**Folding jib crane with servo rope hoist: product brief**

**Who and why**
- Machine shops lift plates and castings onto machines all day.
- Overhead cranes are slow for this, and lifting by hand injures people.
- The customer runs the cranes itself and pays for their repairs.

**Work**
- Lift 200 kg at 2.84 m from the column axis, and work as close in as 1.3 m.
- Cover at least 200° round the column.
- With the hook at 1.3 m, the arms sweep no more than 1.8 m from the column axis, to keep the aisle free.
- Carry a load's top face from floor level to 1.8 m, at 25 m/min or faster when fully loaded.
- Pick up flat steel without slings, and take other tools on a hook.
- One operator steers and lifts from one handle. Moving it empty takes at most 60 N anywhere in reach.
- A load that is let go stays where it is.

**Site**
- Concrete floor with M20 anchors; base within an 850 mm circle.
- Overall height up to 3.7 m; mass up to 600 kg.
- 220 V single phase, 16 A breaker; 1.5 kW hoist drive.
- Indoors, dusty, 5 to 40 °C; the hoist runs a quarter of the time.

**Safety**
- Passes a 125% load test before handover.
- Holds the load when power fails.
- Emergency stop within the operator's reach.
- If the normal control fails at either end of the lift, the hook still stops before anything collides.

**Repairs**
- Rope and moving cables are changed on site with hand tools, with the arms left up.
- The lifting unit is exchanged without opening its electrics.

**Business**
- 150 cranes a year.
- Build cost up to €9,000.

## Design

**What the load asks for**

Handle, hook and lifting magnet weigh about 15 kg, so the rope carries 215 kg: 2.11 kN. At 2.84 m that is 6.0 kN m. An outer arm of about 50 kg, centred near 2 m, adds 1 kN m. I design for 7 kN m in service and 8.4 kN m in the 125% test.

**Reaching far without sweeping the aisle**

1. *Two folding arms.* A rigid jib with a trolley sweeps 2.84 m even when the hook works at 1.3 m. Arms of 1,400 and 1,440 mm, folding 133° each way, bring the hook in to 1.13 m while the elbow's tail stays within about 1.5 m.

2. *Both joints are moved by hand.* Powered joints would need motors, brakes and guarding, which the cost aim doesn't allow. Only the lift is driven.

3. *The hoist sits behind the column.* At the tip, its motor, gearbox and drive alone (15 kg) would add 0.4 kN m, and the operator would push them about all day. Behind the column they are a counterweight, and the rope runs over the arms.

**Hanging 7 kN m on a column top**

4. *A spindle carries the weight, and two rollers lower down take the tilt.* If the spindle took it all, its 65 mm seat would see 7 kN m / 27,000 mm³ = 260 MPa before any notch effect. A post hangs from the arm instead, and its rollers press on a ring 720 mm below the head's trunnions. The couple is then 7 / 0.72 = 9.7 kN. The rollers stand 45° to each side of the arm, so they also share the folded arm's side moment. I estimate 1.9 kN m of that on the spindle: 71 MPa in 42CrMo4, or 167 in its fillet, against an endurance of 350.

5. *The column is sized for stiffness.* The 220 x 12 mm pipe sees only 18 MPa, but a leaning column makes the arms drift. Its top tilts 7 kN m x 3 m / EI = 2.4 mrad, about 7 mm at the hook. A base 1 mm/m off level would turn free arms with 7 N m, so a spring leaf under the post presses a cork pad on the roller ring: 185 N x 0.4 x 135 mm = 10 N m.

6. *Two 10 mm side plates grip arm and post.* Nine bosses are welded through the tubes and faced to 88 mm. M16 class 10.9 bolts at 110 kN give about 22 kN of friction a face. Nine sleeves space the plates elsewhere.

7. *The main arm is 140 x 80 x 6 mm tube in S355.* At the last boss holes, counted as open, the load alone gives 4.5 kN m / 68,000 mm³ = 66 MPa.

**Taking the rope past the elbow**

8. *A swinging yoke with two guide sheaves.* On one 80 mm sheave centred on the elbow, the rope would pass 40 mm off the axis and fold the arm with 2.11 kN x 40 mm = 84 N m. The yoke turns by half the fold and keeps the rope within 13 mm: about 27 N m.

9. *An adjustable drag holds the rest.* Four spring stacks of 566 N press cork on the hub's end face: 2,260 N x 0.4 x 50 mm = 45 N m. Bearings and seals add about 4. The rope and the arms' sag ask up to 35: a drag of 33 would leave only 2 to spare, and the full 45 leaves 14, though loaded steering is a third heavier.

10. *Two 30210 taper roller bearings carry the elbow.* Their middles are 115 mm apart, so 3.3 kN m puts 29 kN on each, against a static rating of about 90 kN.

**Lifting at hand speed**

11. *Drum, gearbox and motor.* The 5 mm rope (16 kN) has a factor of 7.6. It runs on a 150 mm drum and a 100 mm tip sheave. The drum needs 2.11 kN x 75 mm = 158 N m. The 1.5 kW motor gives 4.77 x 50 x 0.94 = 224 N m through a 50:1 gearbox, and the load test asks for 195. At 3,000 rpm the rope runs at 28 m/min. The 8 N m spring brake holds 400 N m at the drum.

12. *The drum is a cup over the gearbox.* The rope pulls over the output bearings, so no outboard bearing is needed. The rope leaves within 2° of the groove's line, even at the ends of its travel, so it needs no winding guide.

13. *The handle feels the hand.* Up and down buttons would take a hand off the load. The grip hangs on its own 50 kg load cell, separate from the 500 kg cell that weighs the load. A thrust bearing and slip ring let it turn endlessly. A 500 kg hook carries a 300 kg permanent magnet.

**Stopping, power and cables**

14. The drive keeps the working limits. A separate cam switch, turned by the drum, opens 20 mm beyond them. It and the handle's emergency stop act through two force-guided relays.

15. Power rises inside the column and the lined spindle to a surface socket under the hoist. The signal cable runs inside the arms, loops across the elbow and ends in a coil round the rope. It has plugs at the hoist, elbow, outer arm and handle. Earth leads bridge swing and elbow, so no bearing has to carry fault current.

**Making 150 a year**

- Arms, post and column: sawn stock tube, drilled and welded. The elbow hub is bored after welding, so both bearings line up.
- Side plates, forks, cheeks and hatches: laser-cut, with no tooling.
- Spindle, rollers and elbow pin: turned 42CrMo4. Sheaves and drum: turned C45.
- Leaf of the swing's drag: bent from 1.5 mm spring steel, then hardened.
- Hoist frame: sand-cast A356 with 1° draft. A die wouldn't pay back on 150 castings.
- Hoist covers: vacuum-formed ABS. One shape fits both ends, so one tool makes 300 a year.
- Handle shells and drum guard: nylon powder printing.
- Bought: motor, gearbox, drive, brake resistor, bearings, switches, load cells, slip ring, hook and magnet.

**Assembly and service**

1. Weld and paint the column. Its spindle is centred from the roller ring.
2. Build the head lying on one side plate, bolts standing up. Lower it over the spindle, set the nut, and level the arm at the eccentric roller pins. Then screw on the swing's drag, set so that 7 N at the elbow turns the arm.
3. Offer up the outer arm, drop the elbow pin in, set the bearings, and fit drag and yoke.
4. Hang the bench-built hoist by its upper screws in open slots. Shim it and add the lower screws.
5. Reeve the rope, plug in the cables, set the limits and load-test.

The rope's clamps are reached through a hatch on top of the hoist. The drag linings slide out sideways.

**Check against the brief**

- 200 kg at 2.84 m: static strength met, with 66 MPa from the load in the main arm against a yield of 355. Fatigue of the welds isn't shown, and must be worked out before release. Hook in to 1.13 m.
- Cover 200°: met, 221°.
- Arm sweep with the hook at 1.3 m: met, about 1.5 m.
- Lift: met; the magnet's face travels from the floor to 1.98 m.
- Speed: met, 28 m/min.
- Flat steel and other tools: met, by magnet and hook, on thick plate. What the magnet holds on thin plate must be taken from its maker's table.
- One handle: **missed near the top**. With the load's top face at 1.8 m, the grip starts at 2.16 m, above an average man's reach of about 2.1 m. Before release, grip and stop button must be brought down beside the load.
- 60 N steering: **missed beyond 2.2 m**. Against the elbow's 49 N m and half of the swing's 10, the empty handle needs 54 N at 90° of fold, but 76 N at 60° and 147 N at 30°, and the force keeps rising as the arm straightens. This is the price of the drag. Before release, the drag must be made to lift off while a hand moves the empty handle; the 4 N m left and half of the swing's 10 then need 25 N at 30°, and pass 60 N only in the last 2 cm of reach. The buyer must be asked whether those may stand. What lifts it, and sets it down again when the hand lets go, is still to be worked out.
- Load stays put: to be tested. Elbow friction is 49 N m against up to 35 from the rope and the arms' sag. The swing's drag is about 10 N m against 7 from a base 1 mm/m off level, so the base must be level within that.
- Base: met, 762 mm, six M20 anchors. Height: met, 3,360 mm.
- Mass: estimated at about 525 kg from its pieces; to be weighed.
- Supply and drive: met, 220 V, about 10 A, 1.5 kW.
- Heat and dust: to be tested. At a quarter duty, about 200 W should warm the filtered air by 14 K, so to 54 °C at most; the drive's rating must cover that.
- 125% test: to be tested. The post's top boss is the weak spot, with an estimated 19 kN asked of 22.
- Power failure: met by the spring brake.
- Emergency stop: on the handle, but **missed near the top** too, where its button is 2.43 m up.
- Overrun: **missed at the bottom with the magnet on**. The magnet meets the floor 65 mm above the lower working limit, and only the slack-rope switch then blocks lowering. Otherwise to be tested: downward, 20 mm to open, 7 mm of scatter and an estimated 58 mm of run-on use all 85 mm allowed. Before release, a guard separate from the drive must stop any lowering faster than a creep from 75 mm above the floor: 58 + 7, and 10 to spare; set-down gets slower. How it tells speed and height without the drive is still to be worked out. The run-on must be measured, also for a runaway that starts lower, which may still reach the floor. Until the guard stops that too, this stays missed.
- Rope and cable change in place: to be tested.
- Hoist exchanged closed: met. The surface socket unscrews and the plugs draw out.
- Cost: not costed; a priced parts list must be set against the €9,000 before release. Hand-moved joints, stock tube, laser-cut plate, the sand casting and the shared cover tool serve it.

Three things asked for before release are not in the model yet: the lift-off of the elbow's drag, the separate lowering guard, and a grip and stop within reach at the top.

design.py (build123d, millimetres) builds the pieces and their assembly, and ends with product, the parts list, where each made piece names the folder of its shop programs. Its other words: bodies: what moves as one, the first standing still; joins: how the copies of a body hold; joints: a tree, each at 0 in the pose drawn; stops: copies that meet at the end of a range; loops: pins that close a linkage; couples: gears, screws, belts and cables; springs: their two ends; cables: drawn only; order: each copy with the way it comes from, and how far; show: about six seconds of the product at work; stands: false if it is held, hung or bolted down; mounted: what a wall, door or bench holds; along: threaded on before the wire is fixed; carries: the load of its use; yearly: how many are made in a year; spec: the ratings, loads, sizes and flows of such a product; drives: what moves each axis; tools: tool points with their payload; unit: two parts of one bought reducer or screw. Part 1 of 5:

FILE: design.py
"""Articulated jib crane with a servo rope hoist, 200 kg at 2.84 m."""
import functools
import math

from build123d import *


# Heights count from the top of the column, lengths along an arm from its own axis.

# ---- Axes and rating
COLUMN_H = 3000  # floor to the top of the cap
MAIN_L, OUTER_L = 1400, 1440  # column axis to elbow, elbow to rope
FOLD = -93
LIFT_UP, LIFT_DOWN = 650, 1400
OVERRUN = 85  # past the drive's working limits: a final limit switch opens after 20 mm, and the drum stands within this
PAYLOAD = 200  # kg
ROPE_D, ROPE_Z = 5, 255
PITCH = {2: 0.4, 3: 0.5, 4: 0.7, 5: 0.8, 6: 1, 8: 1.25, 10: 1.5, 12: 1.75, 16: 2}  # metric coarse threads
CLEAR = {3: 3.4, 4: 4.5, 5: 5.5, 6: 6.6, 8: 9, 10: 11, 12: 13, 16: 17.5}  # their clearance holes
FINE = 1.5  # pitch of gland, plug and lock nut threads
EDGE_BREAK = 0.4  # of the cut edges that lie open; the pieces are drawn square
SHIM = 0.5  # DIN 988, picked from 0.1 to 1 to fill a welded gap

# ---- Column
PIPE_D, PIPE_WALL = 220, 12
BASE_D, BASE_T, BASE_HOLE, ANCHOR_PCD, ANCHOR_D, ANCHORS = 762, 20, 100, 686, 22, 6  # for M20 anchors
GUSSET_H, GUSSET_W, GUSSET_TIP, GUSSET_T, GUSSET_SNIPE = 600, 220, 25, 10, 15
CAP_D, CAP_T, CAP_SPIGOT_D, CAP_SPIGOT_L = 236, 12, 192, 8  # the spigot is loose in the pipe: the cap is centred from the ring
PIPE_L = COLUMN_H - CAP_T - BASE_T
PIPE_TOLERANCE, RING_PLAY = 2.2, 0.4  # each way, to EN 10210; each ring is bored to suit, with this play over its measured pipe
RING_D, RING_BORE, RING_H, RING_Z = 270, PIPE_D + RING_PLAY, 50, -645
BLOCK_R, BLOCK_DEEP, BLOCK_W, BLOCK_H, BLOCK_JAW, BLOCK_ROUND = 115, 50, 60, 120, 20, 10
BLOCK_GAP, BLOCK_JAW_DEEP = 0.5, RING_D / 2 - BLOCK_R + 0.5  # the upper jaw's play on the ring, and the jaws' depth
BLOCK_SCREWS, RING_TAP = [(9, -15), (9, 15)], 18
SWITCH_Z, SWITCH_WAY, SWITCH_HOLE, SWITCH_BOX, SWITCH_PITCH = -1260, 258, 48, (78, 96, 20), (60, 82)
SWITCH_PAD, SWITCH_PAD_OUT, GASKET_T, GASKET_SQUEEZE = (80, 110, 15), 8, 2, 0.3  # the pad's face stands this far off the pipe
INLET_Z, INLET_WAY = -2750, 90  # mains inlet and earth screw
EARTH_Z, EARTH_TAP = INLET_Z + 60, 15
CAP_EARTH_X, HOUSING_EARTH_Z, ARM_EARTH_OFF = -90, 95, 50  # bonding leads across swing and elbow
RATING_W, RATING_H, RATING_T, RATING_Z, RATING_WAY = 135, 105, 1, -948, 267

# ---- Bearings: bore, outside, width; taper rollers also cone and cup widths, roller size, count, raceway angle and lean, apex, slant
T30210 = (50, 90, 21.75, 20, 17, 9.4, 20, 16, 14.12, -128, 143.5)
T32013 = (65, 100, 23, 23, 17.5, 8.3, 26, 17.05, 15.5, -138.1, 154.5)
T32008 = (40, 68, 19, 19, 14.5, 6.6, 22, 13.86, 12.36, -114.3, 126.2)
B6204, B6206, B51102 = (20, 47, 14), (30, 62, 16), (15, 28, 9)
CUP_ABUTMENT, PIVOT_ABUTMENT, CAGE_ROOM, SEAT_FILLET = 80, 90, 3.5, 1.2  # behind the cups of a 30210 and a 32013, and in the corner behind a cone
SEAL, PIVOT_SEAL = (60, 90, 7), (75, 100, 10)
P7, N7, M6 = 0.04, 0.025, 0.02  # how much smaller a pressed ring's housing is, and how much larger its shaft
G6 = 0.02  # play of a cone that slides on its shaft
DOWEL_GRIP = 0.02  # holes for pressed pins are reamed this much under
BUSH_GRIP = 0.03  # a wrapped or sintered bush is this much larger than its H7 seat

# ---- Top pivot
HOUSING_D, HOUSING_Z, HOUSING_TOP, FLATS_Z = 116, 20, 200, 65
HOUSING_THROAT, HOUSING_THROAT_Z, HOUSING_WAIST, HOUSING_MOUTH = 72, 88, 60, 76
LOWER_CONE_Z, UPPER_CUP_Z = 32, 120
SPINDLE_FOOT, SPINDLE_SPIGOT, SPINDLE_COLLAR, SPINDLE_COLLAR_Z, SPINDLE_WAIST, SPINDLE_TOP, SPINDLE_BORE = -30, 70, 96, 15, 54, 151, 20
SPINDLE_NUT, SPINDLE_NUT_Z, SPINDLE_SEAT_L, SPINDLE_LEAD_IN = (58, 9), UPPER_CUP_Z + T32008[2], 26, 24
SPINDLE_RELIEF = (37.6, 135.5, 138.5)  # of the M40 x 1.5 thread: diameter, from, to
LINER_BORE, LINER_FLANGE, LINER_ROUND, LINER_SEAT_L, LINER_GRIP = 12, (28, 4), 6, 25, 0.1
TRUNNION_D, TRUNNION_Z, TRUNNION_CAP_D, TRUNNION_CAP_T = 25, 105, 80, 6
TRUNNION_FIT = TRUNNION_D - 0.04
MAINS_Z, MAINS_DROP_X = 185, -113  # the supply cable leaves the housing, and drops behind it
PIVOT_COVER_T, PIVOT_SCREWS = 3, [(-40, 18), (40, -18)]

# ---- Head: two side plates grip the bosses of the main arm and the post
TUBE_W, TUBE_WALL, TUBE_R = 80, 6, 12
FRAME_W, TUBE_GAP = 88, 2  # between the side plates, and from a raw tube to its neighbours
MAIN_H, MAIN_Z, MAIN_START = 140, 115, 62
SIDE_T, SIDE_REAR, SIDE_FRONT, SIDE_TOP, SIDE_UNDER = 10, -120, 740, 182, 27
TRUNNION_END = FRAME_W / 2 + SIDE_T - 0.5
BRACE_MID, BRACE_ANGLE, BRACE_W, BRACE_PITCH, BRACE_HOLE = (470, -208), 50, 110, 200, 42
WINDOW_XS, WINDOW_D = (402, 575), 56
SLEEVE_D, SLEEVE_BORE = 20, 13
BOSS_D, BOSS_BORE, BOSS_HOLE, BOSS_WASHER = 29.8, 18, 30, (17, 30, 3)
POST_X, POST_BOLT_X = 200, 222
FOOT_Z, FOOT_T, FOOT_FRONT, FOOT_HALF, FOOT_LOBE, FOOT_HOLLOW_D = -560, 20, 300, 58, 34, 242
POST_Z, POST_TOP = FOOT_Z + FOOT_T, MAIN_Z - MAIN_H / 2 - TUBE_GAP
SIDE_FOOT, PAD_X, PAD_TOP = POST_Z + 8, 167, -376
ARM_BOLTS = [(x, MAIN_Z + z) for x in (160, 297, 715) for z in (-40, 40)]
POST_BOLTS = [(POST_BOLT_X, z) for z in (15, -402, -491)]
EAR_BOLTS, EAR_R = [(x, MAIN_Z + (MAIN_H + SLEEVE_D) / 2 + TUBE_GAP) for x in (306, 579)], 17
SEAT_BOLTS = [(x, MAIN_Z - (MAIN_H + SLEEVE_D) / 2 - TUBE_GAP) for x in (644, 718)]
LUG_SCREWS = [(-95, 135), (-95, 170)]
# The rollers stand 90 degrees apart. They share the side moment of the folded arm (3.3 kN m) with the spindle, which takes 1.9 kN m:
# 71 MPa, or 167 in its fillet, against an endurance of 350. Their eccentric pins level the arm and set both against the ring
ROLLER_D, ROLLER_H, ROLLER_Z, ROLLER_WAY, ROLLER_LIP, ROLLER_WAIST = 90, 70, -635, 45, 4, 54
ROLLER_R = (RING_D + ROLLER_D) / 2
PIN_COLLAR, PIN_FLANGE, PIN_THROW, PIN_TAP, PIN_KEY = 39, 48, 2, 26, (12, 10)  # roller pins
LEAF_W, LEAF_T, LEAF_L, LEAF_FOOT, LEAF_BEND, LEAF_PAD, LEAF_SLOT = 40, 1.5, 75, 45, 3, (30, 24), 4  # the swing's drag
LEAF_SCREWS, LEAF_TAP = [(167, -12), (167, 12)], 12
LUG_L, LUG_Z, LUG_H, LUG_T, LUG_LEAD_IN = 58, 110, 85, 15, 3  # hoist bracket
LUG_SHIM, SLOT_FLARE, HEEL_Z, HEEL_H, HEEL_GAP = (44, 75, 1.5), 4, 88, 12, 0.5  # its shims are picked from 0.5 to 2.5
MOUNT_X, MOUNT_T, MOUNT_W, MOUNT_Z, MOUNT_TOP = -140, 12, FRAME_W + 2 * SIDE_T, HEEL_Z, 228
MOUNT_SCREWS = [(y, z) for y in (-15, 15) for z in (115, 212)]

# ---- Elbow
HUB_D, HUB_GAP, DRAG_GAP = 110, 4, 10  # gaps to the lower and the upper fork
HUB_BORE, COPE_D = T30210[1] - P7, HUB_D + 0.2
HUB_CLIP = (93.5, 3.15, 3)  # DIN 472 groove, and the clip's thickness
ELBOW_PIN_D, ELBOW_HEAD_D = T30210[0] - G6, SEAL[0] - G6
LOWER_FORK_BORE, UPPER_FORK_BORE = T30210[0] + 0.2, SEAL[0] + 0.2  # bored loose, and welded on a stepped mandrel
FORK_T, FORK_W, FORK_END_D, LOWER_FORK_Z, LOWER_FORK_L, UPPER_FORK_L, TAIL_L, TAIL_R = 15, 110, 124, 20, 280, 345, 95, 20
OUTER_H, OUTER_Z = 100, 158
UPPER_FORK_Z = OUTER_Z + OUTER_H / 2
FORK_GAP = UPPER_FORK_Z - LOWER_FORK_Z - FORK_T
HUB_Z, HUB_TOP = LOWER_FORK_Z + FORK_T + HUB_GAP, UPPER_FORK_Z - DRAG_GAP
HUB_L = HUB_TOP - HUB_Z
CONE_INSET = 18  # from each fork to its bearing
CONE_Z = LOWER_FORK_Z + FORK_T + CONE_INSET
CUP_GAP = FORK_GAP - 2 * (CONE_INSET + T30210[2])  # between the backs of the two cups
HUB_CLIP_Z, DISTANCE_L = CONE_Z + T30210[2] + (CUP_GAP - HUB_CLIP[2]) / 2, (CUP_GAP - HUB_CLIP[2]) / 2
LINING_D, LINING_BORE, LINING_T, LINING_SQUEEZE = 108, 92, 3, 0.2  # the drag brake
DRAG_D, DRAG_T, DRAG_BORE, DRAG_PCD, DRAG_SPLIT = 118, 6, 64, 96, 2
DRAG_Z = HUB_TOP + LINING_T - LINING_SQUEEZE
DISC, DISCS, DISC_SQUEEZE = (18, 9.2, 0.7, 1.2), 8, 0.375  # DIN 2093 B 18: outside, bore, thickness and free height; 566 N as set
STACK_H = DISCS * (DISC[3] - DISC_SQUEEZE)
PLUG_D, PLUG_KEY, PLUG_NUT, PLUG_SPOT, PLUG_PIN_D, PLUG_PIN_OUT = 20, (8, 6), (24, 6), (32, 1.5), 9, 4
FORK_TOP = UPPER_FORK_Z + FORK_T
PLUG_Z = FORK_TOP - PLUG_SPOT[1]  # the lock nuts stand on spot faces, under the yoke's sweep
ELBOW_TOP, ELBOW_THREAD, ELBOW_END = FORK_TOP + 6, 45, -22
ELBOW_KEY_D, ELBOW_KEY_DEEP, ELBOW_KEY_OUT = 8, 10, 6  # a dowel in a notch of the upper fork keeps the pin from turning
YOKE_X, YOKE_BUSH, YOKE_WASHER, YOKE_SEAT_DEEP = 13, (25, 28, 30), (25.1, 35, 1), 32  # the guide sheaves' yoke swings in the pin's head
YOKE_W, YOKE_T, YOKE_SCREW, YOKE_PLAY = 40, 12, (8, 30, 6, 11), 0.3  # ISO 7379: shoulder, its length, thread, its length
YOKE_Z = ELBOW_TOP + YOKE_WASHER[2]
MAIN_END = MAIN_L - 43.5  # the side walls just meet the hub
BUFFER_X, BUFFER_Z, BUFFER = MAIN_L - 119, 148, (44, 44, 20)
STRIKER, ROOT_NOTCH, BACK_NOTCH = 50, 8.5, 3  # square pads that meet the buffers flat
HATCH_X, HATCH_Z, HATCH, HATCH_SCREWS, HAND_HOLE = 1197, 86, (95, 56, 3), 72, 40
ARM_GLAND, MAIN_GLAND_X, OUTER_GLAND_XS = (100, -20), 1145, (398, 1053)

# ---- Outer arm
PLATE_T, ROOT_X, KNEE_X, SLOPE_ANGLE, SLOPE_L = 6, 125, 265, 48, 92
ROOT_END, OUTER_END = 335, 1262
ROUND_HATCH_X, ROUND_HATCH_Z, ROUND_HATCH_D = 390, 153, 76
HATCH_BAR = (56, 20, 10)
CHEEK_X, CHEEK_RISE, CHEEK_CREST, CHEEK_TOP, CHEEK_CHIN = 880, 950, 1335, 318, 168
END_X = OUTER_L + 15  # inner face of the end plate
KEEPER, KEEPER_ZS = (20, 115, 8), (212, 300)
SHEAVE_PITCH_D, SHEAVE_D, SHEAVE_W, SHEAVE_LIP = 100, 110, 24, 40
GROOVE_R, GROOVE_FLARE = 2.7, 50  # ISO 16625, one and a half ropes deep
TIP_SHEAVE = (OUTER_L - SHEAVE_PITCH_D / 2, 245)
GUIDE_PITCH_D, GUIDE_D = 80, 90
GUIDE_SHEAVES = [(0, side * (GUIDE_D / 2 + 1)) for side in (-1, 1)]
POST_FOOT_D, POST_BORE, SPACER_D = 34, 12.5, 26
AXLE_HEAD_D, AXLE_HEAD_H, AXLE_THREAD_L = 30, 8, 26
STIRRUP_T, STIRRUP_W, STIRRUP_Z, STIRRUP_PIVOT_Z, STIRRUP_BEND = 3, 44, 160, 190, 3
STIRRUP_PLAY = 0.5  # of each ear over its painted cheek, until the screw draws it in
OUTLET_D, OUTLET_H, OUTLET_COLLAR, OUTLET_BORE, OUTLET_SCREW_Y, OUTLET_SINK = 100, 60, (108, 12), 32, 28, 14
MOUTH_D, MOUTH_L, MOUTH_BORE, MOUTH_R, MOUTH_FLARE_L, MOUTH_SCREW_Z = 40, 44, 28, 25, 15, 35  # the rope's bell mouth
MOUTH_GROOVE_D, MOUTH_GROOVE_W, MOUTH_GROOVE_R, MOUTH_SCREW_L = 36, 10, 1, 30  # its set screw stands in this groove
OUTLET_CABLES, OUTLET_HOLE, OUTLET_SLIT, OUTLET_SLOT_W, OUTLET_SLOT_DEEP = [(-32, -22), (-32, 22)], 7.5, 6, 14, 34
BUMPER_D, BUMPER_T = 110, 8
COIL_R, COIL_WIRE, COIL_TURNS, COIL_LAST_PITCH = 52, 7, 21, 11

# ---- Hoist, about its drum: x toward the arm, y up, z along the drum toward the near cover
DRUM_PITCH_D, DRUM_D, DRUM_BORE, DRUM_LEAD, DRUM_TURNS = 150, 149, 122, 6, 6
DRUM_FAR, DRUM_WEB, DRUM_NEAR, DRUM_HUB_D, DRUM_END = -30, 28, 50, 58, 83.5
ANCHOR_Z, TAIL_Z, CLAMP_Z, CLAMP_WAYS, CLAMP = 28, 34, 42, (150, 180), (16, 21, 7)  # the groove's end, the rope's tail, and its clamps
EXIT_Z = ANCHOR_Z - DRUM_TURNS * DRUM_LEAD  # where the rope leaves the drum
SHAFT_D, KEY, KEYWAY_TOP, KEY_Z = 32, (50, 10, 8), 19.3, 55.5  # DIN 6885 key
RATIO, GEAR_D, GEAR_FLANGE_D, GEAR_FLANGE_T, GEAR_PCD, GEAR_NOSE = 50, 115, 160, 12, 140, 24
MOTOR_Z, MOTOR_SQUARE, MOTOR_L, MOTOR_PILOT, MOTOR_PCD, MOTOR_SHAFT = -85, 100, 183, 95, 115, 19
MOTOR_NM, MOTOR_RPM, GEAR_EFFICIENCY, GEAR_PEAK_NM = 4.77, 3000, 0.94, 460
BAND_AT, BAND, BAND_R, BAND_HALF = (-10, 8), (368, 336), 85, 74  # the band's outline at its near rim
BAND_WALL, BAND_DRAFT, BAND_FACE, PARTING_Z = 16, 1, 172, -48
FLOOR_TOP, FLOOR_BACK, GEAR_Z, GEAR_SEAT_D = -43, -52, -55, 166
LID_T, LID_INSET, SCREW_INSET, LID_SINK, LID_SINK_D = 12, 4, 10.5, 5.5, 9.5
LID_Z = BAND_HALF + LID_T
DOWEL_FLOAT = 0.5  # each way, in the lid's slot
RIB_OUT, RIB_RAMP, FLUTE_W, FLUTE_DEEP, CROSS_RIB_Y, CROSS_RIB_W = 14, 10, 36, 9, 92, 12
HOIST_X, HOIST_Z = MOUNT_X - BAND_FACE, ROPE_Z - DRUM_PITCH_D / 2
ROPE_SLOT, ROPE_SLOT_Z = (56, 16), 5
ROPE_HATCH, ROPE_HATCH_R, ROPE_WINDOW, ROPE_HATCH_SCREWS, ROPE_HATCH_AT = (140, 66, 3), 9, (112, 48), 128, (174, 35)  # over the rope's clamps
SOCKET_X, LEAD_X, SPOT_D, SPOT_Y, SIGNAL_SOCKET = 86, -108, 32, -159, (62, 48)
SOCKET_BASE, SOCKET_BODY, SOCKET_SCREWS, SOCKET_SPOT_D = (24, 48, 3), (26, 20), [(0, -18), (0, 18)], 50
LOOP_Y, TIE_X = -295, 42  # the mains lead's loop under the band, and the tie on it
WIRE_HOLES = [(-125, 95, 25), (125, 97, 30)]
LEAD_HOLE, AIR_HOLES, LID_BORE = (-122, -68, 20), [(x, -120, 36) for x in (6, 54, 102)], 64
FAN_AT, FAN, FAN_BORE, FAN_PITCH = (-126, 0), (80, 80, 25), 76, 71.5
END_WASHER_T = 6
GUARD_BORE, GUARD_D, GUARD_END, GUARD_FLANGE_T = 158.6, 167, 26, 5  # 4.8 mm over the drum's crest: no turn can leave its groove
GUARD_WINDOW, GUARD_WINDOW_Z = (55, 85), -22  # the rope's way out lies between these angles
LIMIT_D, LIMIT_L, LIMIT_FLANGE, LIMIT_PITCH, LIMIT_OFF, LIMIT_LEAD_Z = 60, 85, (72, 72, 4), (60, 60), 30, 24  # geared limit switch, over the drum's end
DRIVER_AT, DRIVER_PIN, DRIVER_DEEP = (-22.5, 0), (6, 40), 12  # the pin in the drum's hub that turns it
SLACK_AT, SLACK, SLACK_HOLES, SLACK_ROLLER = (112, 22), (30, 60, 16), [(-10, -20), (10, -20)], (12, 38)  # slack-rope switch
LIFT_PER_DEGREE = math.pi * DRUM_PITCH_D / 360
DRIVE_AT, DRIVE = (0, 107), (170, 70, 160)
SUPPLY_AT, SUPPLY, SUPPLY_HOLES, SUPPLY_BASE = (-120, 10), (99, 82, 30), [(44, 24), (-44, -24)], 1.5
FILTER_AT, FILTER, EARTH_AT = (-54, -83), (56, 34, 35), (-54, -125)
RESISTOR_AT, RESISTOR = (0, 110), (150, 40, 20)
TAB = 8  # screw holes stand this far outside each of those cases
CONTROL_AT, CONTROL, CONTROL_HOLES, STANDOFF_H, BOARD_T = (96, 3), (116, 104), (108, 96), 10, 1.6
COVER_SKIRT, COVER_STEP, COVER_FLAT_H, COVER_DRAFT, COVER_CHIN_DRAFT = 14, 6, 176, 3, 8  # depths count from the band's rim
COVER_PLAN = [(168, 130), (152, 168), (88, 202), (0, 208)]  # half width and depth at each crease
COVER_BELLY, COVER_BACK = [(162, 14), (136, 122), (82, 205)], [(153, 180), (145, 208)]  # half height and depth, below and above
COVER_GABLE = [(0, 137, 118), (104, 162, 14), (150, 98, 125)]  # corners of the facets beside the belly's triangle: across, down and depth
COVER_ROUND, SKIRT_ROUND, COVER_WALL, COVER_SEAM = 10, 4, 2, 0.8
VENT_AT, VENT_D, VENT_PITCH, GRILLE, GRILLE_PITCH = 82, 25, 30, (97, 97, 10), 82.5  # on top of each cover
PANEL, PANEL_CHIN, PANEL_AT, TYPE_PLATE, TYPE_PLATE_AT = (108, 164, 1), 12, 58, (48, 92, 1), (32, 34)

# ---- Handle, from the top of its cup
HANDLE_Z, HANDLE_WAY = -915, 43
CUP_D, CUP_L, CUP_WALL, CUP_TOP, CUP_HOLE, CUP_CABLE, CUP_SOCKET_HOLE = 96, 82, 3, 4, 10.5, (-33, 0), 16.5
CUP_FLUTE, CUP_FLUTE_DEEP, TERMINAL_PIN_Z, TERMINAL_PIN_D = (72, 12), 1.2, -12, 3
PIN_PLAY, PIN_FLOAT = 0.2, 1  # a cross pin's slot is this much wider, and lets it stand this much higher or lower: a thread is out by half a pitch at most
COIL_PLUG_WAY, COIL_PLUG_Z, COIL_PLUG_L, COIL_PLUG_DEEP = 65, 26, 36, 12  # the angled plug on the cup: its cable's way, height and mouth
STEM_HEAD_D, STEM_HEAD_H, STEM_TAP = 26, 11.5, 18  # its head stands 0.5 over the cell plate
BARREL_D, BARREL_TOP, BARREL_Z, BARREL_POCKET, BARREL_PCD, BUSH = 64, -52, -88, 29, 48, (15, 21, 15)
THRUST_Z, BARREL_TAP = BARREL_TOP - BUSH[2], 18
SLIP_D, SLIP_CORE, SLIP_L, SLIP_SCREW_X = 44, 27, 36, 27
CELL_PLATE, SHELL_PCD, CELL_WIRE = (96, 90, 12), 74, (-35, -10)
CELL_Z = BARREL_Z - CELL_PLATE[2]
CELL, CELL_SEAT_Z, CELL_WAY, ROD_NUT = (16.5, 30, 12), -132, 135, (28, 16)  # the ring cell's bore, outside and height
POT_D, POT_BORE, POT_Z, POT_FLANGE, POT_SLOT_W, NECK_D, NECK_END, ROD_BUSH = 37, 31, -136, (60, 8), 5, 22, -228, (16, 18, 15)
ROD_NUT_Z = CELL_SEAT_Z + CELL[2]
LOAD_ROD_D, LOAD_ROD_TOP, LOAD_ROD_END, ROD_THREADS = 16, ROD_NUT_Z + ROD_NUT[1] + 2, -425, (20, 26)  # M16 for its nut, and for the tool
JOURNAL_D, JOURNAL_END = 15.95, NECK_END - 7
ROD_PIN_D, ROD_PIN_Z, HOOK_PIN_ZS = 4, ROD_NUT_Z + 12.5, (-414, -434)
GRIP_CELL, GRIP_CELL_Y, GRIP_CELL_XS, GRIP_CELL_PAD = (80, 16, 22), 32, (24.5, 34.5), 21
CELL_BLOCK_H, GRIP_ARM_T, GRIP_ARM_D, GRIP_STOP_X, GRIP_PLAY = 15, 8, 44, 37, 0.4
GRIP_CELL_Z = CELL_Z - CELL_BLOCK_H - GRIP_CELL[2]
GRIP_ARM_Z = GRIP_CELL_Z - GRIP_ARM_T
SHELL_TOP, BELT_TOP, BELT_LOW, SHELL_LOW, SHELL_WALL, SHELL_SINK = -84, -148, -204, -226, 3, 1.5
SHELL_CROWN, SHELL_RIM, BELT, SHELL_CHIN = (106, 100, 34), (130, 112, 26), (140, 120, 28), (92, 92, 44)  # width, depth, corner
SHELL_POSTS, SHELL_POST_D, SHELL_SCREW_Z = (100, 82), 18, -208
STOP_AT, STOP_FACE, SIDE_FACE, SIDE_WALL = (14, -120), -57, -63, 4
PANEL_Z, BUTTON_X, DISPLAY = -174, 34, (42, 22, 18)
HANDLE_BOARD, HANDLE_BOARD_Y, HANDLE_BOARD_Z, HANDLE_BOARD_HOLES = (80, 84), 8, -202, (72, 76)
EYE_Y = -39  # hand sensor
GRIP_TOP, GRIP_END, GRIP_D, GRIP_COLLAR_D, GRIP_COLLAR_H, GRIP_CONE, GRIP_HEEL_D, GRIP_HEEL_H, GRIP_BORE = -229, -395, 42, 68, 10, 20, 60, 8, 32.5
GRIP_TUBE_D, GRIP_TUBE_WALL, GRIP_TUBE_END, GRIP_WAY_D = 32, 2.5, -388, 38  # the grip's core, and its way through board and shell
GRIP_LIP, GRIP_LIP_Z, GRIP_SCREW_Z, GRIP_SCREW_X, GRIP_SINK_D = 21, -390, -235, 28, 7.5
HOOK_NUT_D, HOOK_NUT_TOP, HOOK_Z, SADDLE_Z, HOOK_BAR, HOOK_R, HOOK_SHANK, HOOK_WAY = 26, -400, -443, -575, 22, 32, 17, -12
EYE_R, EYE_BAR, MAGNET_Z, MAGNET, MAGNET_WAY, LEVER_L = 28, 12, -640, (92, 162, 110), -30, 250
MAGNET_END_T, MAGNET_FIELD, MAGNET_FIELD_Z = 16, (48, 22, 3), -38

MIN = (Align.CENTER, Align.CENTER, Align.MIN)
MAX = (Align.CENTER, Align.CENTER, Align.MAX)
UP, DOWN, FORE, AFT, LEFT, RIGHT = (0, 0, 1), (0, 0, -1), (1, 0, 0), (-1, 0, 0), (0, 1, 0), (0, -1, 0)
UPRIGHT = Rot(90, 0, 0)  # stands a plate along an arm
ACROSS = Plane.YZ.location  # stands a plate across an arm
FLIP = Rot(180, 0, 0)


def sin(degrees):
    return math.sin(math.radians(degrees))


def cos(degrees):
    return math.cos(math.radians(degrees))


def tan(degrees):
    return math.tan(math.radians(degrees))


def polar(radius, degrees):
    return radius * cos(degrees), radius * sin(degrees)


def circle_of(pcd, count=4, first=45):
    return [polar(pcd / 2, first + 360 * k / count) for k in range(count)]


def corners_of(size, centre=(0, 0)):
    return [(centre[0] + i * size[0] / 2, centre[1] + j * size[1] / 2) for i in (-1, 1) for j in (-1, 1)]


def facing(point, way):
    """A place on a face, its z along the face's normal."""
    return Plane(origin=point, z_dir=way).location


def hole(d, depth, places):
    """Holes into the faces at these places."""
    with BuildPart() as drills:
        with Locations(*places):
            Cylinder(d / 2, depth, align=MAX)
    return drills.part


def core_depth(d, depth):
    return depth + 3 * PITCH[d]


def tapped(d, depth, places):
    """Blind threads, each with its core hole three pitches deeper."""
    with BuildPart() as taps:
        with Locations(*places):
            Cylinder(d / 2, depth, align=MAX)
            Cylinder(round(d - PITCH[d] + 0.001, 1) / 2, core_depth(d, depth), align=MAX)
    return taps.part


def on_top(points, z):
    return [Pos(x, y, z) for x, y, *_ in points]


def turned(start, outside, bore=(), edge=0.5):
    """A stepped round piece from z = start: (diameter, end) for each step outside and in the bore, with chamfered edges."""
    def side(steps):
        starts = [start, *(z for _, z in steps[:-1])]
        return [p for (d, z), low in zip(steps, starts) for p in ((d / 2, low), (d / 2, z))]
    points = side(outside) + side(bore or [(0, outside[-1][1])])[::-1]
    outline = []
    for before, here, after in zip(points[-1:] + points, points, points[1:] + points[:1]):
        a, b = Vector(before) - Vector(here), Vector(after) - Vector(here)
        if here[0] and edge and b.cross(a).Z > 0 and min(a.length, b.length) > 2 * edge:
            outline += [tuple(Vector(here) + v.normalized() * edge)[:2] for v in (a, b)]
        else:
            outline.append(here)
    with BuildPart() as piece:
        with BuildSketch(Plane.XZ):
            Polygon(*outline, align=None)
        revolve(axis=Axis.Z)
    return piece.part


def ring(bore, outside, low, high):
    with BuildPart() as band:
        with BuildSketch(Plane.XY.offset(low)):
            Circle(outside / 2)
            Circle(bore / 2, mode=Mode.SUBTRACT)
        extrude(amount=high - low)
    return band.part


def plate(size, holes=(), corner=0):
    """A rectangle about its middle, with holes (x, y, diameter)."""
    with BuildPart() as sheet:
        with BuildSketch():
            RectangleRounded(*size[:2], corner) if corner else Rectangle(*size[:2])
            for x, y, d in holes:
                with Locations((x, y)):
                    Circle(d / 2, mode=Mode.SUBTRACT)
        extrude(amount=size[2])
    return sheet.part


def pin_slots(d, zs, reach):
    """Slots along z for cross pins of this diameter that lie along x."""
    with BuildPart() as slots:
        with BuildSketch(Plane.YZ):
            with Locations(*[(0, z) for z in zs]):
                SlotCenterToCenter(2 * PIN_FLOAT, d + PIN_PLAY, rotation=90)
        extrude(amount=reach, both=True)
    return slots.part


def box_tube(height, start, end):
    """Rectangular hollow section along x."""
    with BuildPart() as tube:
        with BuildSketch(Plane.YZ.offset(start)):
            RectangleRounded(TUBE_W, height, TUBE_R)
            RectangleRounded(TUBE_W - 2 * TUBE_WALL, height - 2 * TUBE_WALL, TUBE_R - TUBE_WALL, mode=Mode.SUBTRACT)
        extrude(amount=end - start)
    return tube.part


# ======== Column

def on_pipe(way, z, out=0):
    return facing((*polar(PIPE_D / 2 + out, way), z), (*polar(1, way), 0))


PIPE_HOLES = [(SWITCH_WAY, SWITCH_Z, SWITCH_HOLE), (INLET_WAY, INLET_Z, 20), (INLET_WAY, EARTH_Z, 6)]
SWITCH_SCREWS = corners_of(SWITCH_PITCH)


def make_base_plate():
    with BuildPart() as base:
        with BuildSketch():
            Circle(BASE_D / 2)
            Circle(BASE_HOLE / 2, mode=Mode.SUBTRACT)
            with PolarLocations(ANCHOR_PCD / 2, ANCHORS, 30):
                Circle(ANCHOR_D / 2, mode=Mode.SUBTRACT)
        extrude(amount=BASE_T)
    return base.part


def make_column():
    with BuildPart() as column:
        add(ring(PIPE_D - 2 * PIPE_WALL, PIPE_D, -CAP_T - PIPE_L, -CAP_T))
        for way, z, d in PIPE_HOLES:
            add(hole(d, 2 * PIPE_WALL, [on_pipe(way, z, 1)]), mode=Mode.SUBTRACT)
    return column.part


def make_switch_pad():
    """A saddle, welded all round, that gives the main switch a flat seat; z = 0 is that face."""
    with BuildPart() as pad:
        Box(*SWITCH_PAD, align=MAX)
        with Locations((0, 0, -SWITCH_PAD_OUT - PIPE_D / 2)):
            Cylinder(PIPE_D / 2, SWITCH_PAD[1], rotation=(90, 0, 0), mode=Mode.SUBTRACT)
        for d, places in ((SWITCH_HOLE, [(0, 0)]), (5, SWITCH_SCREWS)):
            add(hole(d, SWITCH_PAD[2], on_top(places, 0)), mode=Mode.SUBTRACT)
    return pad.part


def make_switch_gasket():
    return plate((*SWITCH_BOX[:2], GASKET_T), [(0, 0, SWITCH_HOLE), *[(*p, CLEAR[5]) for p in SWITCH_SCREWS]], 8)


def make_gusset():
    with BuildPart() as gusset:
        with BuildSketch():
            Polygon((GUSSET_SNIPE, 0), (GUSSET_W, 0), (GUSSET_W, GUSSET_TIP), (GUSSET_TIP, GUSSET_H), (0, GUSSET_H), (0, GUSSET_SNIPE), align=None)
        extrude(amount=GUSSET_T)
    return gusset.part


RING_SCREWS = [facing((-BLOCK_R - x, y, 0), DOWN) for x, y in BLOCK_SCREWS]


def make_roller_ring():
    with BuildPart() as track:
        add(turned(0, [(RING_D, RING_H)], [(RING_BORE, RING_H)], 1))
        add(tapped(10, RING_TAP, RING_SCREWS), mode=Mode.SUBTRACT)
    return track.part


def cap_blank():
    return turned(-CAP_T - CAP_SPIGOT_L, [(CAP_SPIGOT_D, -CAP_T), (CAP_D, 0)], [(SPINDLE_SPIGOT + 0.2, 0)], 1)


def make_column_cap():
    """Lies loose on the pipe's end with the spindle in it; a fixture on the roller ring holds the spindle's seats true within 0.2 mm for welding."""
    with BuildPart() as cap:
        add(cap_blank())
        add(tapped(6, EARTH_TAP, [Pos(CAP_EARTH_X, 0, 0)]), mode=Mode.SUBTRACT)
    return cap.part


def spindle_blank():
    seat = LOWER_CONE_Z + SPINDLE_SEAT_L
    with BuildPart() as blank:
        add(turned(SPINDLE_FOOT, [(SPINDLE_SPIGOT, 0), (SPINDLE_COLLAR, SPINDLE_COLLAR_Z), (PIVOT_SEAL[0], LOWER_CONE_Z), (T32013[0] - G6, seat + 1),
                                  (SPINDLE_WAIST, UPPER_CUP_Z - 2), (T32008[0] - G6, SPINDLE_TOP)], edge=1))
        with Locations((0, 0, seat)):  # leads the lower cone on
            Cone((T32013[0] - G6) / 2, SPINDLE_WAIST / 2, SPINDLE_LEAD_IN, align=MIN)
        Hole(SPINDLE_BORE / 2)
        chamfer([e for e in blank.edges().filter_by(GeomType.CIRCLE) if abs(2 * e.radius - SPINDLE_BORE) < 0.01], 1)
    return blank.part


def make_spindle():
    """Both cones slide on, and the nut sets them; the shoulders are rounded against fatigue."""
    corners = [(PIVOT_SEAL[0], SPINDLE_COLLAR_Z), (T32013[0] - G6, LOWER_CONE_Z), (T32008[0] - G6, UPPER_CUP_Z - 2)]
    with BuildPart() as spindle:
        add(spindle_blank())
        fillet([e for e in spindle.edges().filter_by(GeomType.CIRCLE) if any(math.dist((2 * e.radius, e.arc_center.Z), c) < 0.01 for c in corners)], SEAT_FILLET)
        add(ring(SPINDLE_RELIEF[0], SPINDLE_WAIST, *SPINDLE_RELIEF[1:]), mode=Mode.SUBTRACT)
    return spindle.part


LINER_TOP = SPINDLE_TOP + LINER_FLANGE[1]


def make_spindle_liner():
    """Keeps the supply cable off the steel from end to end; its mouth is rounded where the cable turns with the head."""
    r, mouth = LINER_BORE / 2, LINER_BORE / 2 + LINER_ROUND
    with BuildPart() as liner:
        add(turned(SPINDLE_FOOT - 2, [(SPINDLE_BORE - 0.4, SPINDLE_TOP - LINER_SEAT_L), (SPINDLE_BORE + LINER_GRIP, SPINDLE_TOP), (LINER_FLANGE[0], LINER_TOP)],
                   [(LINER_BORE, LINER_TOP)]))
        with BuildSketch(Plane.XZ):
            with BuildLine():
                flare = RadiusArc((r, LINER_TOP - LINER_ROUND), (mouth, LINER_TOP), LINER_ROUND)
                Polyline(flare @ 1, (0, LINER_TOP), (0, LINER_TOP - LINER_ROUND), flare @ 0)
            make_face()
        revolve(axis=Axis.Z, mode=Mode.SUBTRACT)
    return liner.part


def make_stop_block():
    """Straddles the roller ring and is screwed up against it; x points away from the column."""
    with BuildPart() as block:
        with BuildSketch():
            Rectangle(BLOCK_DEEP, BLOCK_W, align=(Align.MIN, Align.CENTER))
        extrude(amount=BLOCK_H)
        fillet(block.edges().filter_by(Axis.Z).group_by(Axis.X)[-1], BLOCK_ROUND)
        with Locations((0, 0, BLOCK_JAW)):
            Box(2 * BLOCK_JAW_DEEP, BLOCK_W, RING_H + BLOCK_GAP, align=MIN, mode=Mode.SUBTRACT)
        add(hole(CLEAR[10], BLOCK_JAW, on_top(BLOCK_SCREWS, BLOCK_JAW)), mode=Mode.SUBTRACT)
    return block.part


def make_rating_plate():
    with BuildPart() as rating:
        with BuildSketch(Plane.XZ):
            with Locations((PIPE_D / 2, 0)):
                Rectangle(RATING_T, RATING_H, align=(Align.MIN, Align.CENTER))
        revolve(axis=Axis.Z, revolution_arc=RATING_ARC)
    return rating.part


RATING_ARC = round(math.degrees(2 * RATING_W / PIPE_D))


# ======== Head

MAINS_EXIT = facing((-HOUSING_D / 2, 0, MAINS_Z), AFT)
HOUSING_EARTH = Plane(origin=(-HOUSING_D / 2, 0, HOUSING_EARTH_Z), x_dir=DOWN, z_dir=AFT).location


def pivot_blank():
    """The step behind the lower cup clears its cage, and takes a puller's claws."""
    cup = LOWER_CONE_Z + T32013[2]
    return turned(HOUSING_Z, [(HOUSING_D, HOUSING_TOP)], [(T32013[1] - P7, cup), (PIVOT_ABUTMENT, cup + CAGE_ROOM), (HOUSING_THROAT, HOUSING_THROAT_Z),
                                                         (HOUSING_WAIST, UPPER_CUP_Z), (T32008[1] - P7, SPINDLE_NUT_Z), (HOUSING_MOUTH, HOUSING_TOP)], 1)


def make_pivot_housing():
    with BuildPart() as housing:
        add(pivot_blank())
        for side in (-1, 1):  # a flat with its trunnion for each side plate
            with Locations((0, side * FRAME_W, FLATS_Z)):
                Box(HOUSING_D, FRAME_W, HOUSING_TOP, align=MIN, mode=Mode.SUBTRACT)
            end = facing((0, side * TRUNNION_END, TRUNNION_Z), (0, side, 0))
            add(turned(-SIDE_T - 1, [(TRUNNION_FIT, 0)]).moved(end))
            add(hole(12, TRUNNION_END - HOUSING_WAIST / 4, [end]), mode=Mode.SUBTRACT)
        add(hole(16, HOUSING_D / 3, [MAINS_EXIT]), mode=Mode.SUBTRACT)
        add(tapped(5, 10, on_top(PIVOT_SCREWS, HOUSING_TOP)), mode=Mode.SUBTRACT)
        add(tapped(6, EARTH_TAP, [HOUSING_EARTH]), mode=Mode.SUBTRACT)
    return housing.part


def make_pivot_cover():
    with BuildPart() as cover:
        with BuildSketch():
            Circle(HOUSING_D / 2)
            Rectangle(HOUSING_D, FRAME_W - 2, mode=Mode.INTERSECT)
            with Locations(*PIVOT_SCREWS):
                Circle(CLEAR[5] / 2, mode=Mode.SUBTRACT)
        extrude(amount=PIVOT_COVER_T)
    return cover.part


def make_trunnion_cap():
    return ring(CLEAR[12], TRUNNION_CAP_D, 0, TRUNNION_CAP_T)


def on_brace(along, across=0):
    return (BRACE_MID[0] + along * cos(BRACE_ANGLE) - across * sin(BRACE_ANGLE), BRACE_MID[1] + along * sin(BRACE_ANGLE) + across * cos(BRACE_ANGLE))


def brace_edge(across, z):
    """Where an edge of the brace crosses this height."""
    x0, z0 = on_brace(0, across)
    return x0 + (z - z0) / tan(BRACE_ANGLE), z


BRACE_BOLTS = [on_brace(k * BRACE_PITCH - 100, 30) for k in (0, 1)] + [on_brace(k * BRACE_PITCH - 50, -30) for k in (-1, 0, 1)]
BOSS_BOLTS, FRAME_BOLTS = ARM_BOLTS + POST_BOLTS, SEAT_BOLTS + EAR_BOLTS + BRACE_BOLTS


def make_side_plate():
    """Arm clamp and brace in one plate. The hoist is hung by its upper screws in the open slot, and leans on the heel while the lower ones go in."""
    nose = BRACE_MID[1] + (SIDE_FRONT - brace_edge(-BRACE_W / 2, BRACE_MID[1])[0]) * tan(BRACE_ANGLE)
    heel, under, (slot_x, slot_z) = MOUNT_X + MOUNT_T + HEEL_GAP, FLATS_Z + 1, LUG_SCREWS[1]
    with BuildPart() as side:
        with BuildSketch() as outline:
            Polygon((SIDE_REAR, HOUSING_TOP), (SIDE_REAR, HEEL_Z + HEEL_H + SIDE_REAR - heel), (heel, HEEL_Z + HEEL_H), (heel, HEEL_Z), (heel + HEEL_Z - under, under),
                    (42, under), (42, SIDE_UNDER), (146, SIDE_UNDER),
                    (PAD_X, -36), (260, -36), (307, SIDE_UNDER), brace_edge(BRACE_W / 2, SIDE_UNDER), brace_edge(BRACE_W / 2, PAD_TOP), (PAD_X, PAD_TOP),
                    (PAD_X, SIDE_FOOT), brace_edge(-BRACE_W / 2, SIDE_FOOT), (SIDE_FRONT, nose), (SIDE_FRONT, SIDE_TOP), (55, SIDE_TOP), (35, HOUSING_TOP), align=None)
            fillet(outline.vertices(), 6)
            for x, z in EAR_BOLTS:
                with Locations((x, z - EAR_R / 2)):
                    SlotCenterToCenter(EAR_R, 2 * EAR_R, rotation=90)
            SlotCenterPoint((slot_x, HOUSING_TOP), (slot_x, slot_z), CLEAR[12], mode=Mode.SUBTRACT)
            with Locations((slot_x, HOUSING_TOP)):
                RegularPolygon(CLEAR[12] / 2 + SLOT_FLARE, 4, mode=Mode.SUBTRACT)
            for d, places in ((CLEAR[12], FRAME_BOLTS + LUG_SCREWS[:1]), (CLEAR[16], BOSS_BOLTS), (TRUNNION_D, [(0, TRUNNION_Z)]),
                              (WINDOW_D, [(x, MAIN_Z) for x in WINDOW_XS]), (BRACE_HOLE, [on_brace(k * BRACE_PITCH) for k in (-1, 0, 1)])):
                with Locations(*places):
                    Circle(d / 2, mode=Mode.SUBTRACT)
        extrude(amount=SIDE_T)
    return side.part


def make_sleeve():
    """Keeps the side plates apart at each bolt outside the tubes."""
    return turned(0, [(SLEEVE_D, FRAME_W)], [(SLEEVE_BORE, FRAME_W)])


def make_boss():
    """Welded into both walls of a tube, then faced with its neighbours and left bare, as are its seats on the side plates.
    Each face grips by friction alone, so its class 10.9 bolt is tightened to 110 kN."""
    return ring(BOSS_BORE, BOSS_D, 0, FRAME_W)


POST_HOLES = [(facing((z, TUBE_W / 2, POST_X - x), LEFT), BOSS_HOLE) for x, z in POST_BOLTS]


def make_post():
    """Lies along x, which points up in the crane."""
    with BuildPart() as post:
        add(box_tube(MAIN_H, POST_Z, POST_TOP))
        for place, d in POST_HOLES:
            add(hole(d, TUBE_W, [place]), mode=Mode.SUBTRACT)
    return post.part


ROLLERS = [polar(ROLLER_R, side * ROLLER_WAY) for side in (-1, 1)]
THROW_WAYS = [side * (ROLLER_WAY - 90) for side in (-1, 1)]  # each pin stands in the middle of its setting, with its throw along the ring
PIN_SEATS = [tuple(Vector(p) + Vector(polar(PIN_THROW, way)))[:2] for p, way in zip(ROLLERS, THROW_WAYS)]
DRAINS = corners_of((100, 50), (POST_X, 0))  # under the post


def make_foot_plate():
    x, y = ROLLERS[1]
    with BuildPart() as foot:
        with BuildSketch() as outline:
            Polygon((x - FOOT_LOBE, -y - FOOT_LOBE), (x + FOOT_LOBE, -y - FOOT_LOBE), (FOOT_FRONT, -FOOT_HALF), (FOOT_FRONT, FOOT_HALF),
                    (x + FOOT_LOBE, y + FOOT_LOBE), (x - FOOT_LOBE, y + FOOT_LOBE), align=None)
            fillet(outline.vertices().group_by(Axis.X)[0], FOOT_LOBE)
            fillet([v for v in outline.vertices() if v.X > x + 1], 20)
            Circle(FOOT_HOLLOW_D / 2, mode=Mode.SUBTRACT)  # reaches round the column
            fillet([v for v in outline.vertices() if math.hypot(v.X, v.Y) < FOOT_HOLLOW_D / 2 + 1], 10)
            with Locations(*PIN_SEATS):
                Circle(B6206[0] / 2, mode=Mode.SUBTRACT)
            with Locations(*DRAINS):
                Circle(CLEAR[6] / 2, mode=Mode.SUBTRACT)
        extrude(amount=FOOT_T)
        add(tapped(6, LEAF_TAP, [facing((*p, 0), DOWN) for p in LEAF_SCREWS]), mode=Mode.SUBTRACT)
    return foot.part


def make_roller():
    seat = ROLLER_LIP + B6206[2]
    return turned(0, [(ROLLER_D, ROLLER_H)], [(B6206[1] - N7, seat), (ROLLER_WAIST, ROLLER_H - seat), (B6206[1] - N7, ROLLER_H)], 1)


ROLLER_CLIP = (28.6, 1.6)  # DIN 471 groove
PIN_SHOULDER, PIN_STUB_D, PIN_END = FOOT_Z - ROLLER_Z, B6206[0] - 0.04, -1
PIN_TOP = PIN_SHOULDER + FOOT_T - 1


def roller_pin_blank(*stub):
    with BuildPart() as blank:
        add(turned(PIN_END, [(B6206[0] + M6 / 2, ROLLER_H - ROLLER_LIP), (PIN_COLLAR, ROLLER_H - 1), (PIN_FLANGE, PIN_SHOULDER), *stub]))
        add(ring(ROLLER_CLIP[0], PIN_COLLAR, ROLLER_LIP - ROLLER_CLIP[1], ROLLER_LIP), mode=Mode.SUBTRACT)
        add(hole(PIN_KEY[0], PIN_KEY[1] + 3, [Pos(0, 0, PIN_END) * FLIP]), mode=Mode.SUBTRACT)
    return blank.part


def make_roller_pin():
    """z = 0 is the roller's lower face. A key from below turns the pin about its eccentric stub, and moves the roller 2 mm in or out;
    the screw then clamps its flange with 100 N m, against 15 from the roller."""
    with BuildPart() as pin:
        add(roller_pin_blank())
        with Locations((PIN_THROW, 0, 0)):
            add(turned(PIN_SHOULDER - 1, [(PIN_STUB_D, PIN_TOP)]))
        add(tapped(12, PIN_TAP, [Pos(PIN_THROW, 0, PIN_TOP)]), mode=Mode.SUBTRACT)
        add(hexagon(PIN_KEY[0], PIN_END, PIN_END + PIN_KEY[1]), mode=Mode.SUBTRACT)
    return pin.part


LEAF_X = RING_D / 2 + LINING_T - LINING_SQUEEZE


def make_swing_leaf():
    """Drawn as fitted, with y pointing up in the crane and y = 0 under the foot plate. Its screws draw it flat, which springs it back 12 mm at the pad, nearly half of it by the foot's own bending:
    185 N, with 740 MPa at the bend. That drags the swing with 10 N m; the slots set it once the arm is level."""
    with BuildPart() as leaf:
        with BuildSketch() as outline:
            Polygon((LEAF_X, -LEAF_L), (LEAF_X + LEAF_T, -LEAF_L), (LEAF_X + LEAF_T, -LEAF_T), (LEAF_X + LEAF_FOOT, -LEAF_T), (LEAF_X + LEAF_FOOT, 0),
                    (LEAF_X, 0), align=None)
            for corner, r in (((LEAF_X, 0), LEAF_BEND + LEAF_T), ((LEAF_X + LEAF_T, -LEAF_T), LEAF_BEND)):
                fillet([v for v in outline.vertices() if math.dist((v.X, v.Y), corner) < 0.01], r)
        extrude(amount=LEAF_W / 2, both=True)
        with BuildSketch(Plane.XZ):
            with Locations(*LEAF_SCREWS):
                SlotCenterToCenter(LEAF_SLOT, CLEAR[6])
        extrude(amount=LEAF_T, mode=Mode.SUBTRACT)
    return leaf.part


def make_swing_lining():
    """Rubber-bonded cork, hollowed to the roller ring; z = 0 is the ring's middle."""
    wide, high = LEAF_PAD
    with BuildPart() as lining:
        with Locations((LEAF_X, 0, 0)):
            Box(LINING_T + 2, wide, high, align=(Align.MAX, Align.CENTER, Align.CENTER))
        Cylinder(RING_D / 2 - LINING_SQUEEZE, 2 * high, mode=Mode.SUBTRACT)
    return lining.part


def make_hoist_plate():
    middle = (MOUNT_Z + MOUNT_TOP) / 2
    return plate((MOUNT_W, MOUNT_TOP - MOUNT_Z, MOUNT_T), [(y, z - middle, CLEAR[8]) for y, z in MOUNT_SCREWS], 8)


LUG_AT = (MOUNT_X + MOUNT_T + LUG_L / 2, LUG_Z + LUG_H / 2)
LUG_HOLES = [(x - LUG_AT[0], z - LUG_AT[1], 12) for x, z in LUG_SCREWS]


def make_hoist_lug():
    """The chamfers of its outer face lead it in between the side plates."""
    with BuildPart() as lug:
        add(plate((LUG_L, LUG_H, LUG_T), LUG_HOLES))
        chamfer(lug.edges().filter_by(Axis.X).group_by(Axis.Z)[-1], LUG_LEAD_IN)
    return lug.part


def make_lug_shim():
    """Dropped over both screws; it hangs on the upper one, which is its origin."""
    wide, high, thick = LUG_SHIM
    with BuildPart() as shim:
        with BuildSketch():
            with Locations((0, LUG_Z + LUG_H - LUG_SCREWS[1][1])):
                RectangleRounded(wide, high, 3, align=(Align.CENTER, Align.MAX))
            SlotCenterPoint((0, -high), (0, (12 - CLEAR[12]) / 2), CLEAR[12], mode=Mode.SUBTRACT)
        extrude(amount=thick)
    return shim.part


MAIN_EARTH_X, OUTER_EARTH_X = MAIN_GLAND_X - ARM_EARTH_OFF, OUTER_GLAND_XS[0] + ARM_EARTH_OFF

# Holes through one wall of an arm: place, outward normal, diameter
MAIN_HOLES = [((*ARM_GLAND, MAIN_H / 2), UP, 16), ((MAIN_GLAND_X, 0, -MAIN_H / 2), DOWN, 16), ((HATCH_X, -TUBE_W / 2, HATCH_Z - MAIN_Z), RIGHT, HAND_HOLE),
              *[((HATCH_X + s * HATCH_SCREWS / 2, -TUBE_W / 2, HATCH_Z - MAIN_Z), RIGHT, 5) for s in (-1, 1)],
              *[((BUFFER_X, s * TUBE_W / 2, BUFFER_Z - MAIN_Z), (0, s, 0), 6) for s in (-1, 1)],
              *[((x, s * TUBE_W / 2, z - MAIN_Z), (0, s, 0), BOSS_HOLE) for x, z in ARM_BOLTS for s in (-1, 1)], ((MAIN_EARTH_X, 0, -MAIN_H / 2), DOWN, 6)]
OUTER_HOLES = [*[((x, 0, -OUTER_H / 2), DOWN, 16) for x in OUTER_GLAND_XS], ((ROUND_HATCH_X, -TUBE_W / 2, ROUND_HATCH_Z - OUTER_Z), RIGHT, HAND_HOLE),
               ((OUTER_EARTH_X, 0, -OUTER_H / 2), DOWN, 6)]


def make_main_arm():
    with BuildPart() as arm:
        add(box_tube(MAIN_H, MAIN_START, MAIN_END))
        with Locations((MAIN_L, 0, 0)):  # coped to the hub
            Cylinder(COPE_D / 2, MAIN_H, mode=Mode.SUBTRACT)
        for point, way, d in MAIN_HOLES:
            add(hole(d, TUBE_WALL + 2, [facing(point, way)]), mode=Mode.SUBTRACT)
    return arm.part


def make_hatch():
    return plate(HATCH, [(s * HATCH_SCREWS / 2, 0, CLEAR[5]) for s in (-1, 1)], 4)


HUB_GROOVE = [HUB_CLIP_Z - HUB_Z + (HUB_CLIP[2] + s * HUB_CLIP[1]) / 2 for s in (-1, 1)]


def hub_blank():
    return turned(0, [(HUB_D, HUB_L)], [(HUB_BORE, HUB_L)], 1)


def make_elbow_hub():
    """One straight bore takes both cups, with a circlip between them; its upper end face is the drag brake's track."""
    with BuildPart() as hub:
        add(hub_blank())
        add(ring(CUP_ABUTMENT, HUB_CLIP[0], *HUB_GROOVE), mode=Mode.SUBTRACT)
    return hub.part


# ======== Outer arm

ELBOW_RELIEF = (42.6, LOWER_FORK_Z - 2, LOWER_FORK_Z + 1)


ELBOW_KEY = facing((0, ELBOW_HEAD_D / 2, FORK_TOP - FORK_T / 2), LEFT)
YOKE_FLOOR = Pos(YOKE_X, 0, ELBOW_TOP - YOKE_SEAT_DEEP)


def elbow_pin_blank():
    with BuildPart() as pin:
        add(turned(ELBOW_END, [(ELBOW_THREAD, ELBOW_RELIEF[2]), (ELBOW_PIN_D, UPPER_FORK_Z - CONE_INSET), (ELBOW_HEAD_D, ELBOW_TOP)], edge=1))
        add(ring(ELBOW_RELIEF[0], ELBOW_HEAD_D, *ELBOW_RELIEF[1:]), mode=Mode.SUBTRACT)
    return pin.part


def make_elbow_pin():
    """Its head runs in the upper seal and rests on the upper cone; the nuts under the lower fork set both bearings."""
    with BuildPart() as pin:
        add(elbow_pin_blank())
        add(hole(YOKE_BUSH[1], YOKE_SEAT_DEEP, [Pos(YOKE_X, 0, ELBOW_TOP)]), mode=Mode.SUBTRACT)
        chamfer(pin.edges().group_by(Axis.Z)[-1].sort_by(SortBy.RADIUS)[0], 0.5)
        add(tapped(YOKE_SCREW[2], YOKE_SCREW[3] + 2, [YOKE_FLOOR]), mode=Mode.SUBTRACT)
        add(hole(ELBOW_KEY_D - DOWEL_GRIP, ELBOW_KEY_DEEP, [ELBOW_KEY]), mode=Mode.SUBTRACT)
    return pin.part


YOKE_STEM_D, YOKE_STEM_L, YOKE_L = YOKE_BUSH[0] - 0.03, YOKE_BUSH[2] + YOKE_WASHER[2], GUIDE_D + 2 + YOKE_W
YOKE_BORE, YOKE_SINK_D, YOKE_SINK = YOKE_SCREW[0] + 1, 14, YOKE_T + YOKE_WASHER[2] + YOKE_SEAT_DEEP - YOKE_SCREW[1] + YOKE_PLAY


def make_sheave_yoke():
    """The rope turns it by half the fold, and so crosses the elbow within 13 mm of its axis.
    With the sag of the arms, the rated load then folds the elbow with 29 N m at most, and opens it from full fold with 35."""
    with BuildPart() as yoke:
        with BuildSketch():
            SlotOverall(YOKE_L, YOKE_W, rotation=90)
            with Locations(*GUIDE_SHEAVES):
                Circle(6, mode=Mode.SUBTRACT)
        extrude(amount=YOKE_T)
        add(shank(YOKE_STEM_D, YOKE_STEM_L))
        for d, depth in ((YOKE_BORE, YOKE_T + YOKE_STEM_L), (YOKE_SINK_D, YOKE_SINK)):
            add(hole(d, depth, [Pos(0, 0, YOKE_T)]), mode=Mode.SUBTRACT)
    return yoke.part


def make_seal_ring():
    return turned(0, [(SEAL[0], CONE_INSET)], [(T30210[0] + 0.1, CONE_INSET)])


def make_distance_sleeve():
    """Stands between the hub's circlip and a cup."""
    return turned(0, [(T30210[1] - 0.2, DISTANCE_L)], [(CUP_ABUTMENT, DISTANCE_L)])


DRAG_SCREWS = circle_of(DRAG_PCD)


def make_drag_plate():
    """One of two halves, each pressed on the hub by two stacks of disc springs; with its screws out it slides away sideways, for a new lining.
    As set for the rated load they drag with 45 N m (2.3 kN, 0.9 MPa, friction 0.4), and bearings and seals with 4 more. At the empty handle that is
    54 N at 90 degrees of fold, 76 at 60 and 147 at 30, with half of the swing's 10 N m; a lighter load is held by less, in proportion."""
    with BuildPart() as drag:
        with BuildSketch():
            Circle(DRAG_D / 2)
            Circle(DRAG_BORE / 2, mode=Mode.SUBTRACT)
            with Locations(*DRAG_SCREWS):
                Circle(PLUG_PIN_D / 2 + 0.2, mode=Mode.SUBTRACT)
            split(bisect_by=Plane.ZX.offset(DRAG_SPLIT / 2))
        extrude(amount=DRAG_T)
    return drag.part


PLUG_FOOT = DRAG_Z + DRAG_T + STACK_H - PLUG_Z
PLUG_END = PLUG_FOOT - STACK_H - PLUG_PIN_OUT


def drag_screw_blank():
    return turned(PLUG_END, [(PLUG_PIN_D, PLUG_FOOT), (PLUG_D, PLUG_NUT[1])], [(0, PLUG_NUT[1] - PLUG_KEY[1] - 1.5), (PLUG_KEY[0], PLUG_NUT[1])])


def make_drag_screw():
    """Sets the drag from nothing to 45 N m over two turns, takes up wear, and is locked by its nut; z = 0 is that nut's seat.
    Its pin guides a stack of springs, and carries the drag plate's torque."""
    with BuildPart() as plug:
        add(drag_screw_blank())
        add(hexagon(PLUG_KEY[0], PLUG_NUT[1] - PLUG_KEY[1], PLUG_NUT[1]), mode=Mode.SUBTRACT)
    return plug.part


def make_drag_lining():
    """Rubber-bonded cork."""
    with BuildPart() as lining:
        add(ring(LINING_BORE, LINING_D, 0, LINING_T))
        split(bisect_by=Plane.ZX.offset(DRAG_SPLIT / 2))
    return lining.part


def make_lower_fork():
    nose = math.degrees(math.acos((FORK_W / 2 - TAIL_R) / TAIL_L))  # where the tail's flanks touch both rounds
    with BuildPart() as fork:
        with BuildSketch():
            Rectangle(LOWER_FORK_L, FORK_W, align=(Align.MIN, Align.CENTER))
            Circle(FORK_W / 2)
            with Locations((-TAIL_L, 0)):
                Circle(TAIL_R)
            (x0, y0), (x1, y1) = polar(FORK_W / 2, 180 - nose), polar(TAIL_R, 180 - nose)
            Polygon((x0, y0), (x1 - TAIL_L, y1), (x1 - TAIL_L, -y1), (x0, -y0), align=None)
            Circle(LOWER_FORK_BORE / 2, mode=Mode.SUBTRACT)
        extrude(amount=FORK_T)
    return fork.part


def make_upper_fork():
    with BuildPart() as fork:
        with BuildSketch():
            Rectangle(UPPER_FORK_L, FORK_W, align=(Align.MIN, Align.CENTER))
            Circle(FORK_END_D / 2)
            with Locations(*DRAG_SCREWS):
                Circle(PLUG_D / 2, mode=Mode.SUBTRACT)
            Circle(UPPER_FORK_BORE / 2, mode=Mode.SUBTRACT)
            SlotCenterPoint((0, ELBOW_HEAD_D / 2), (0, ELBOW_HEAD_D / 2 + ELBOW_KEY_OUT), ELBOW_KEY_D + 0.2, mode=Mode.SUBTRACT)
        extrude(amount=FORK_T)
        add(hole(*PLUG_SPOT, on_top(DRAG_SCREWS, FORK_T)), mode=Mode.SUBTRACT)
    return fork.part


def make_outer_arm():
    with BuildPart() as arm:
        add(box_tube(OUTER_H, ROOT_X + PLATE_T, OUTER_END))
        for point, way, d in OUTER_HOLES:
            add(hole(d, TUBE_WALL + 2, [facing(point, way)]), mode=Mode.SUBTRACT)
    return arm.part
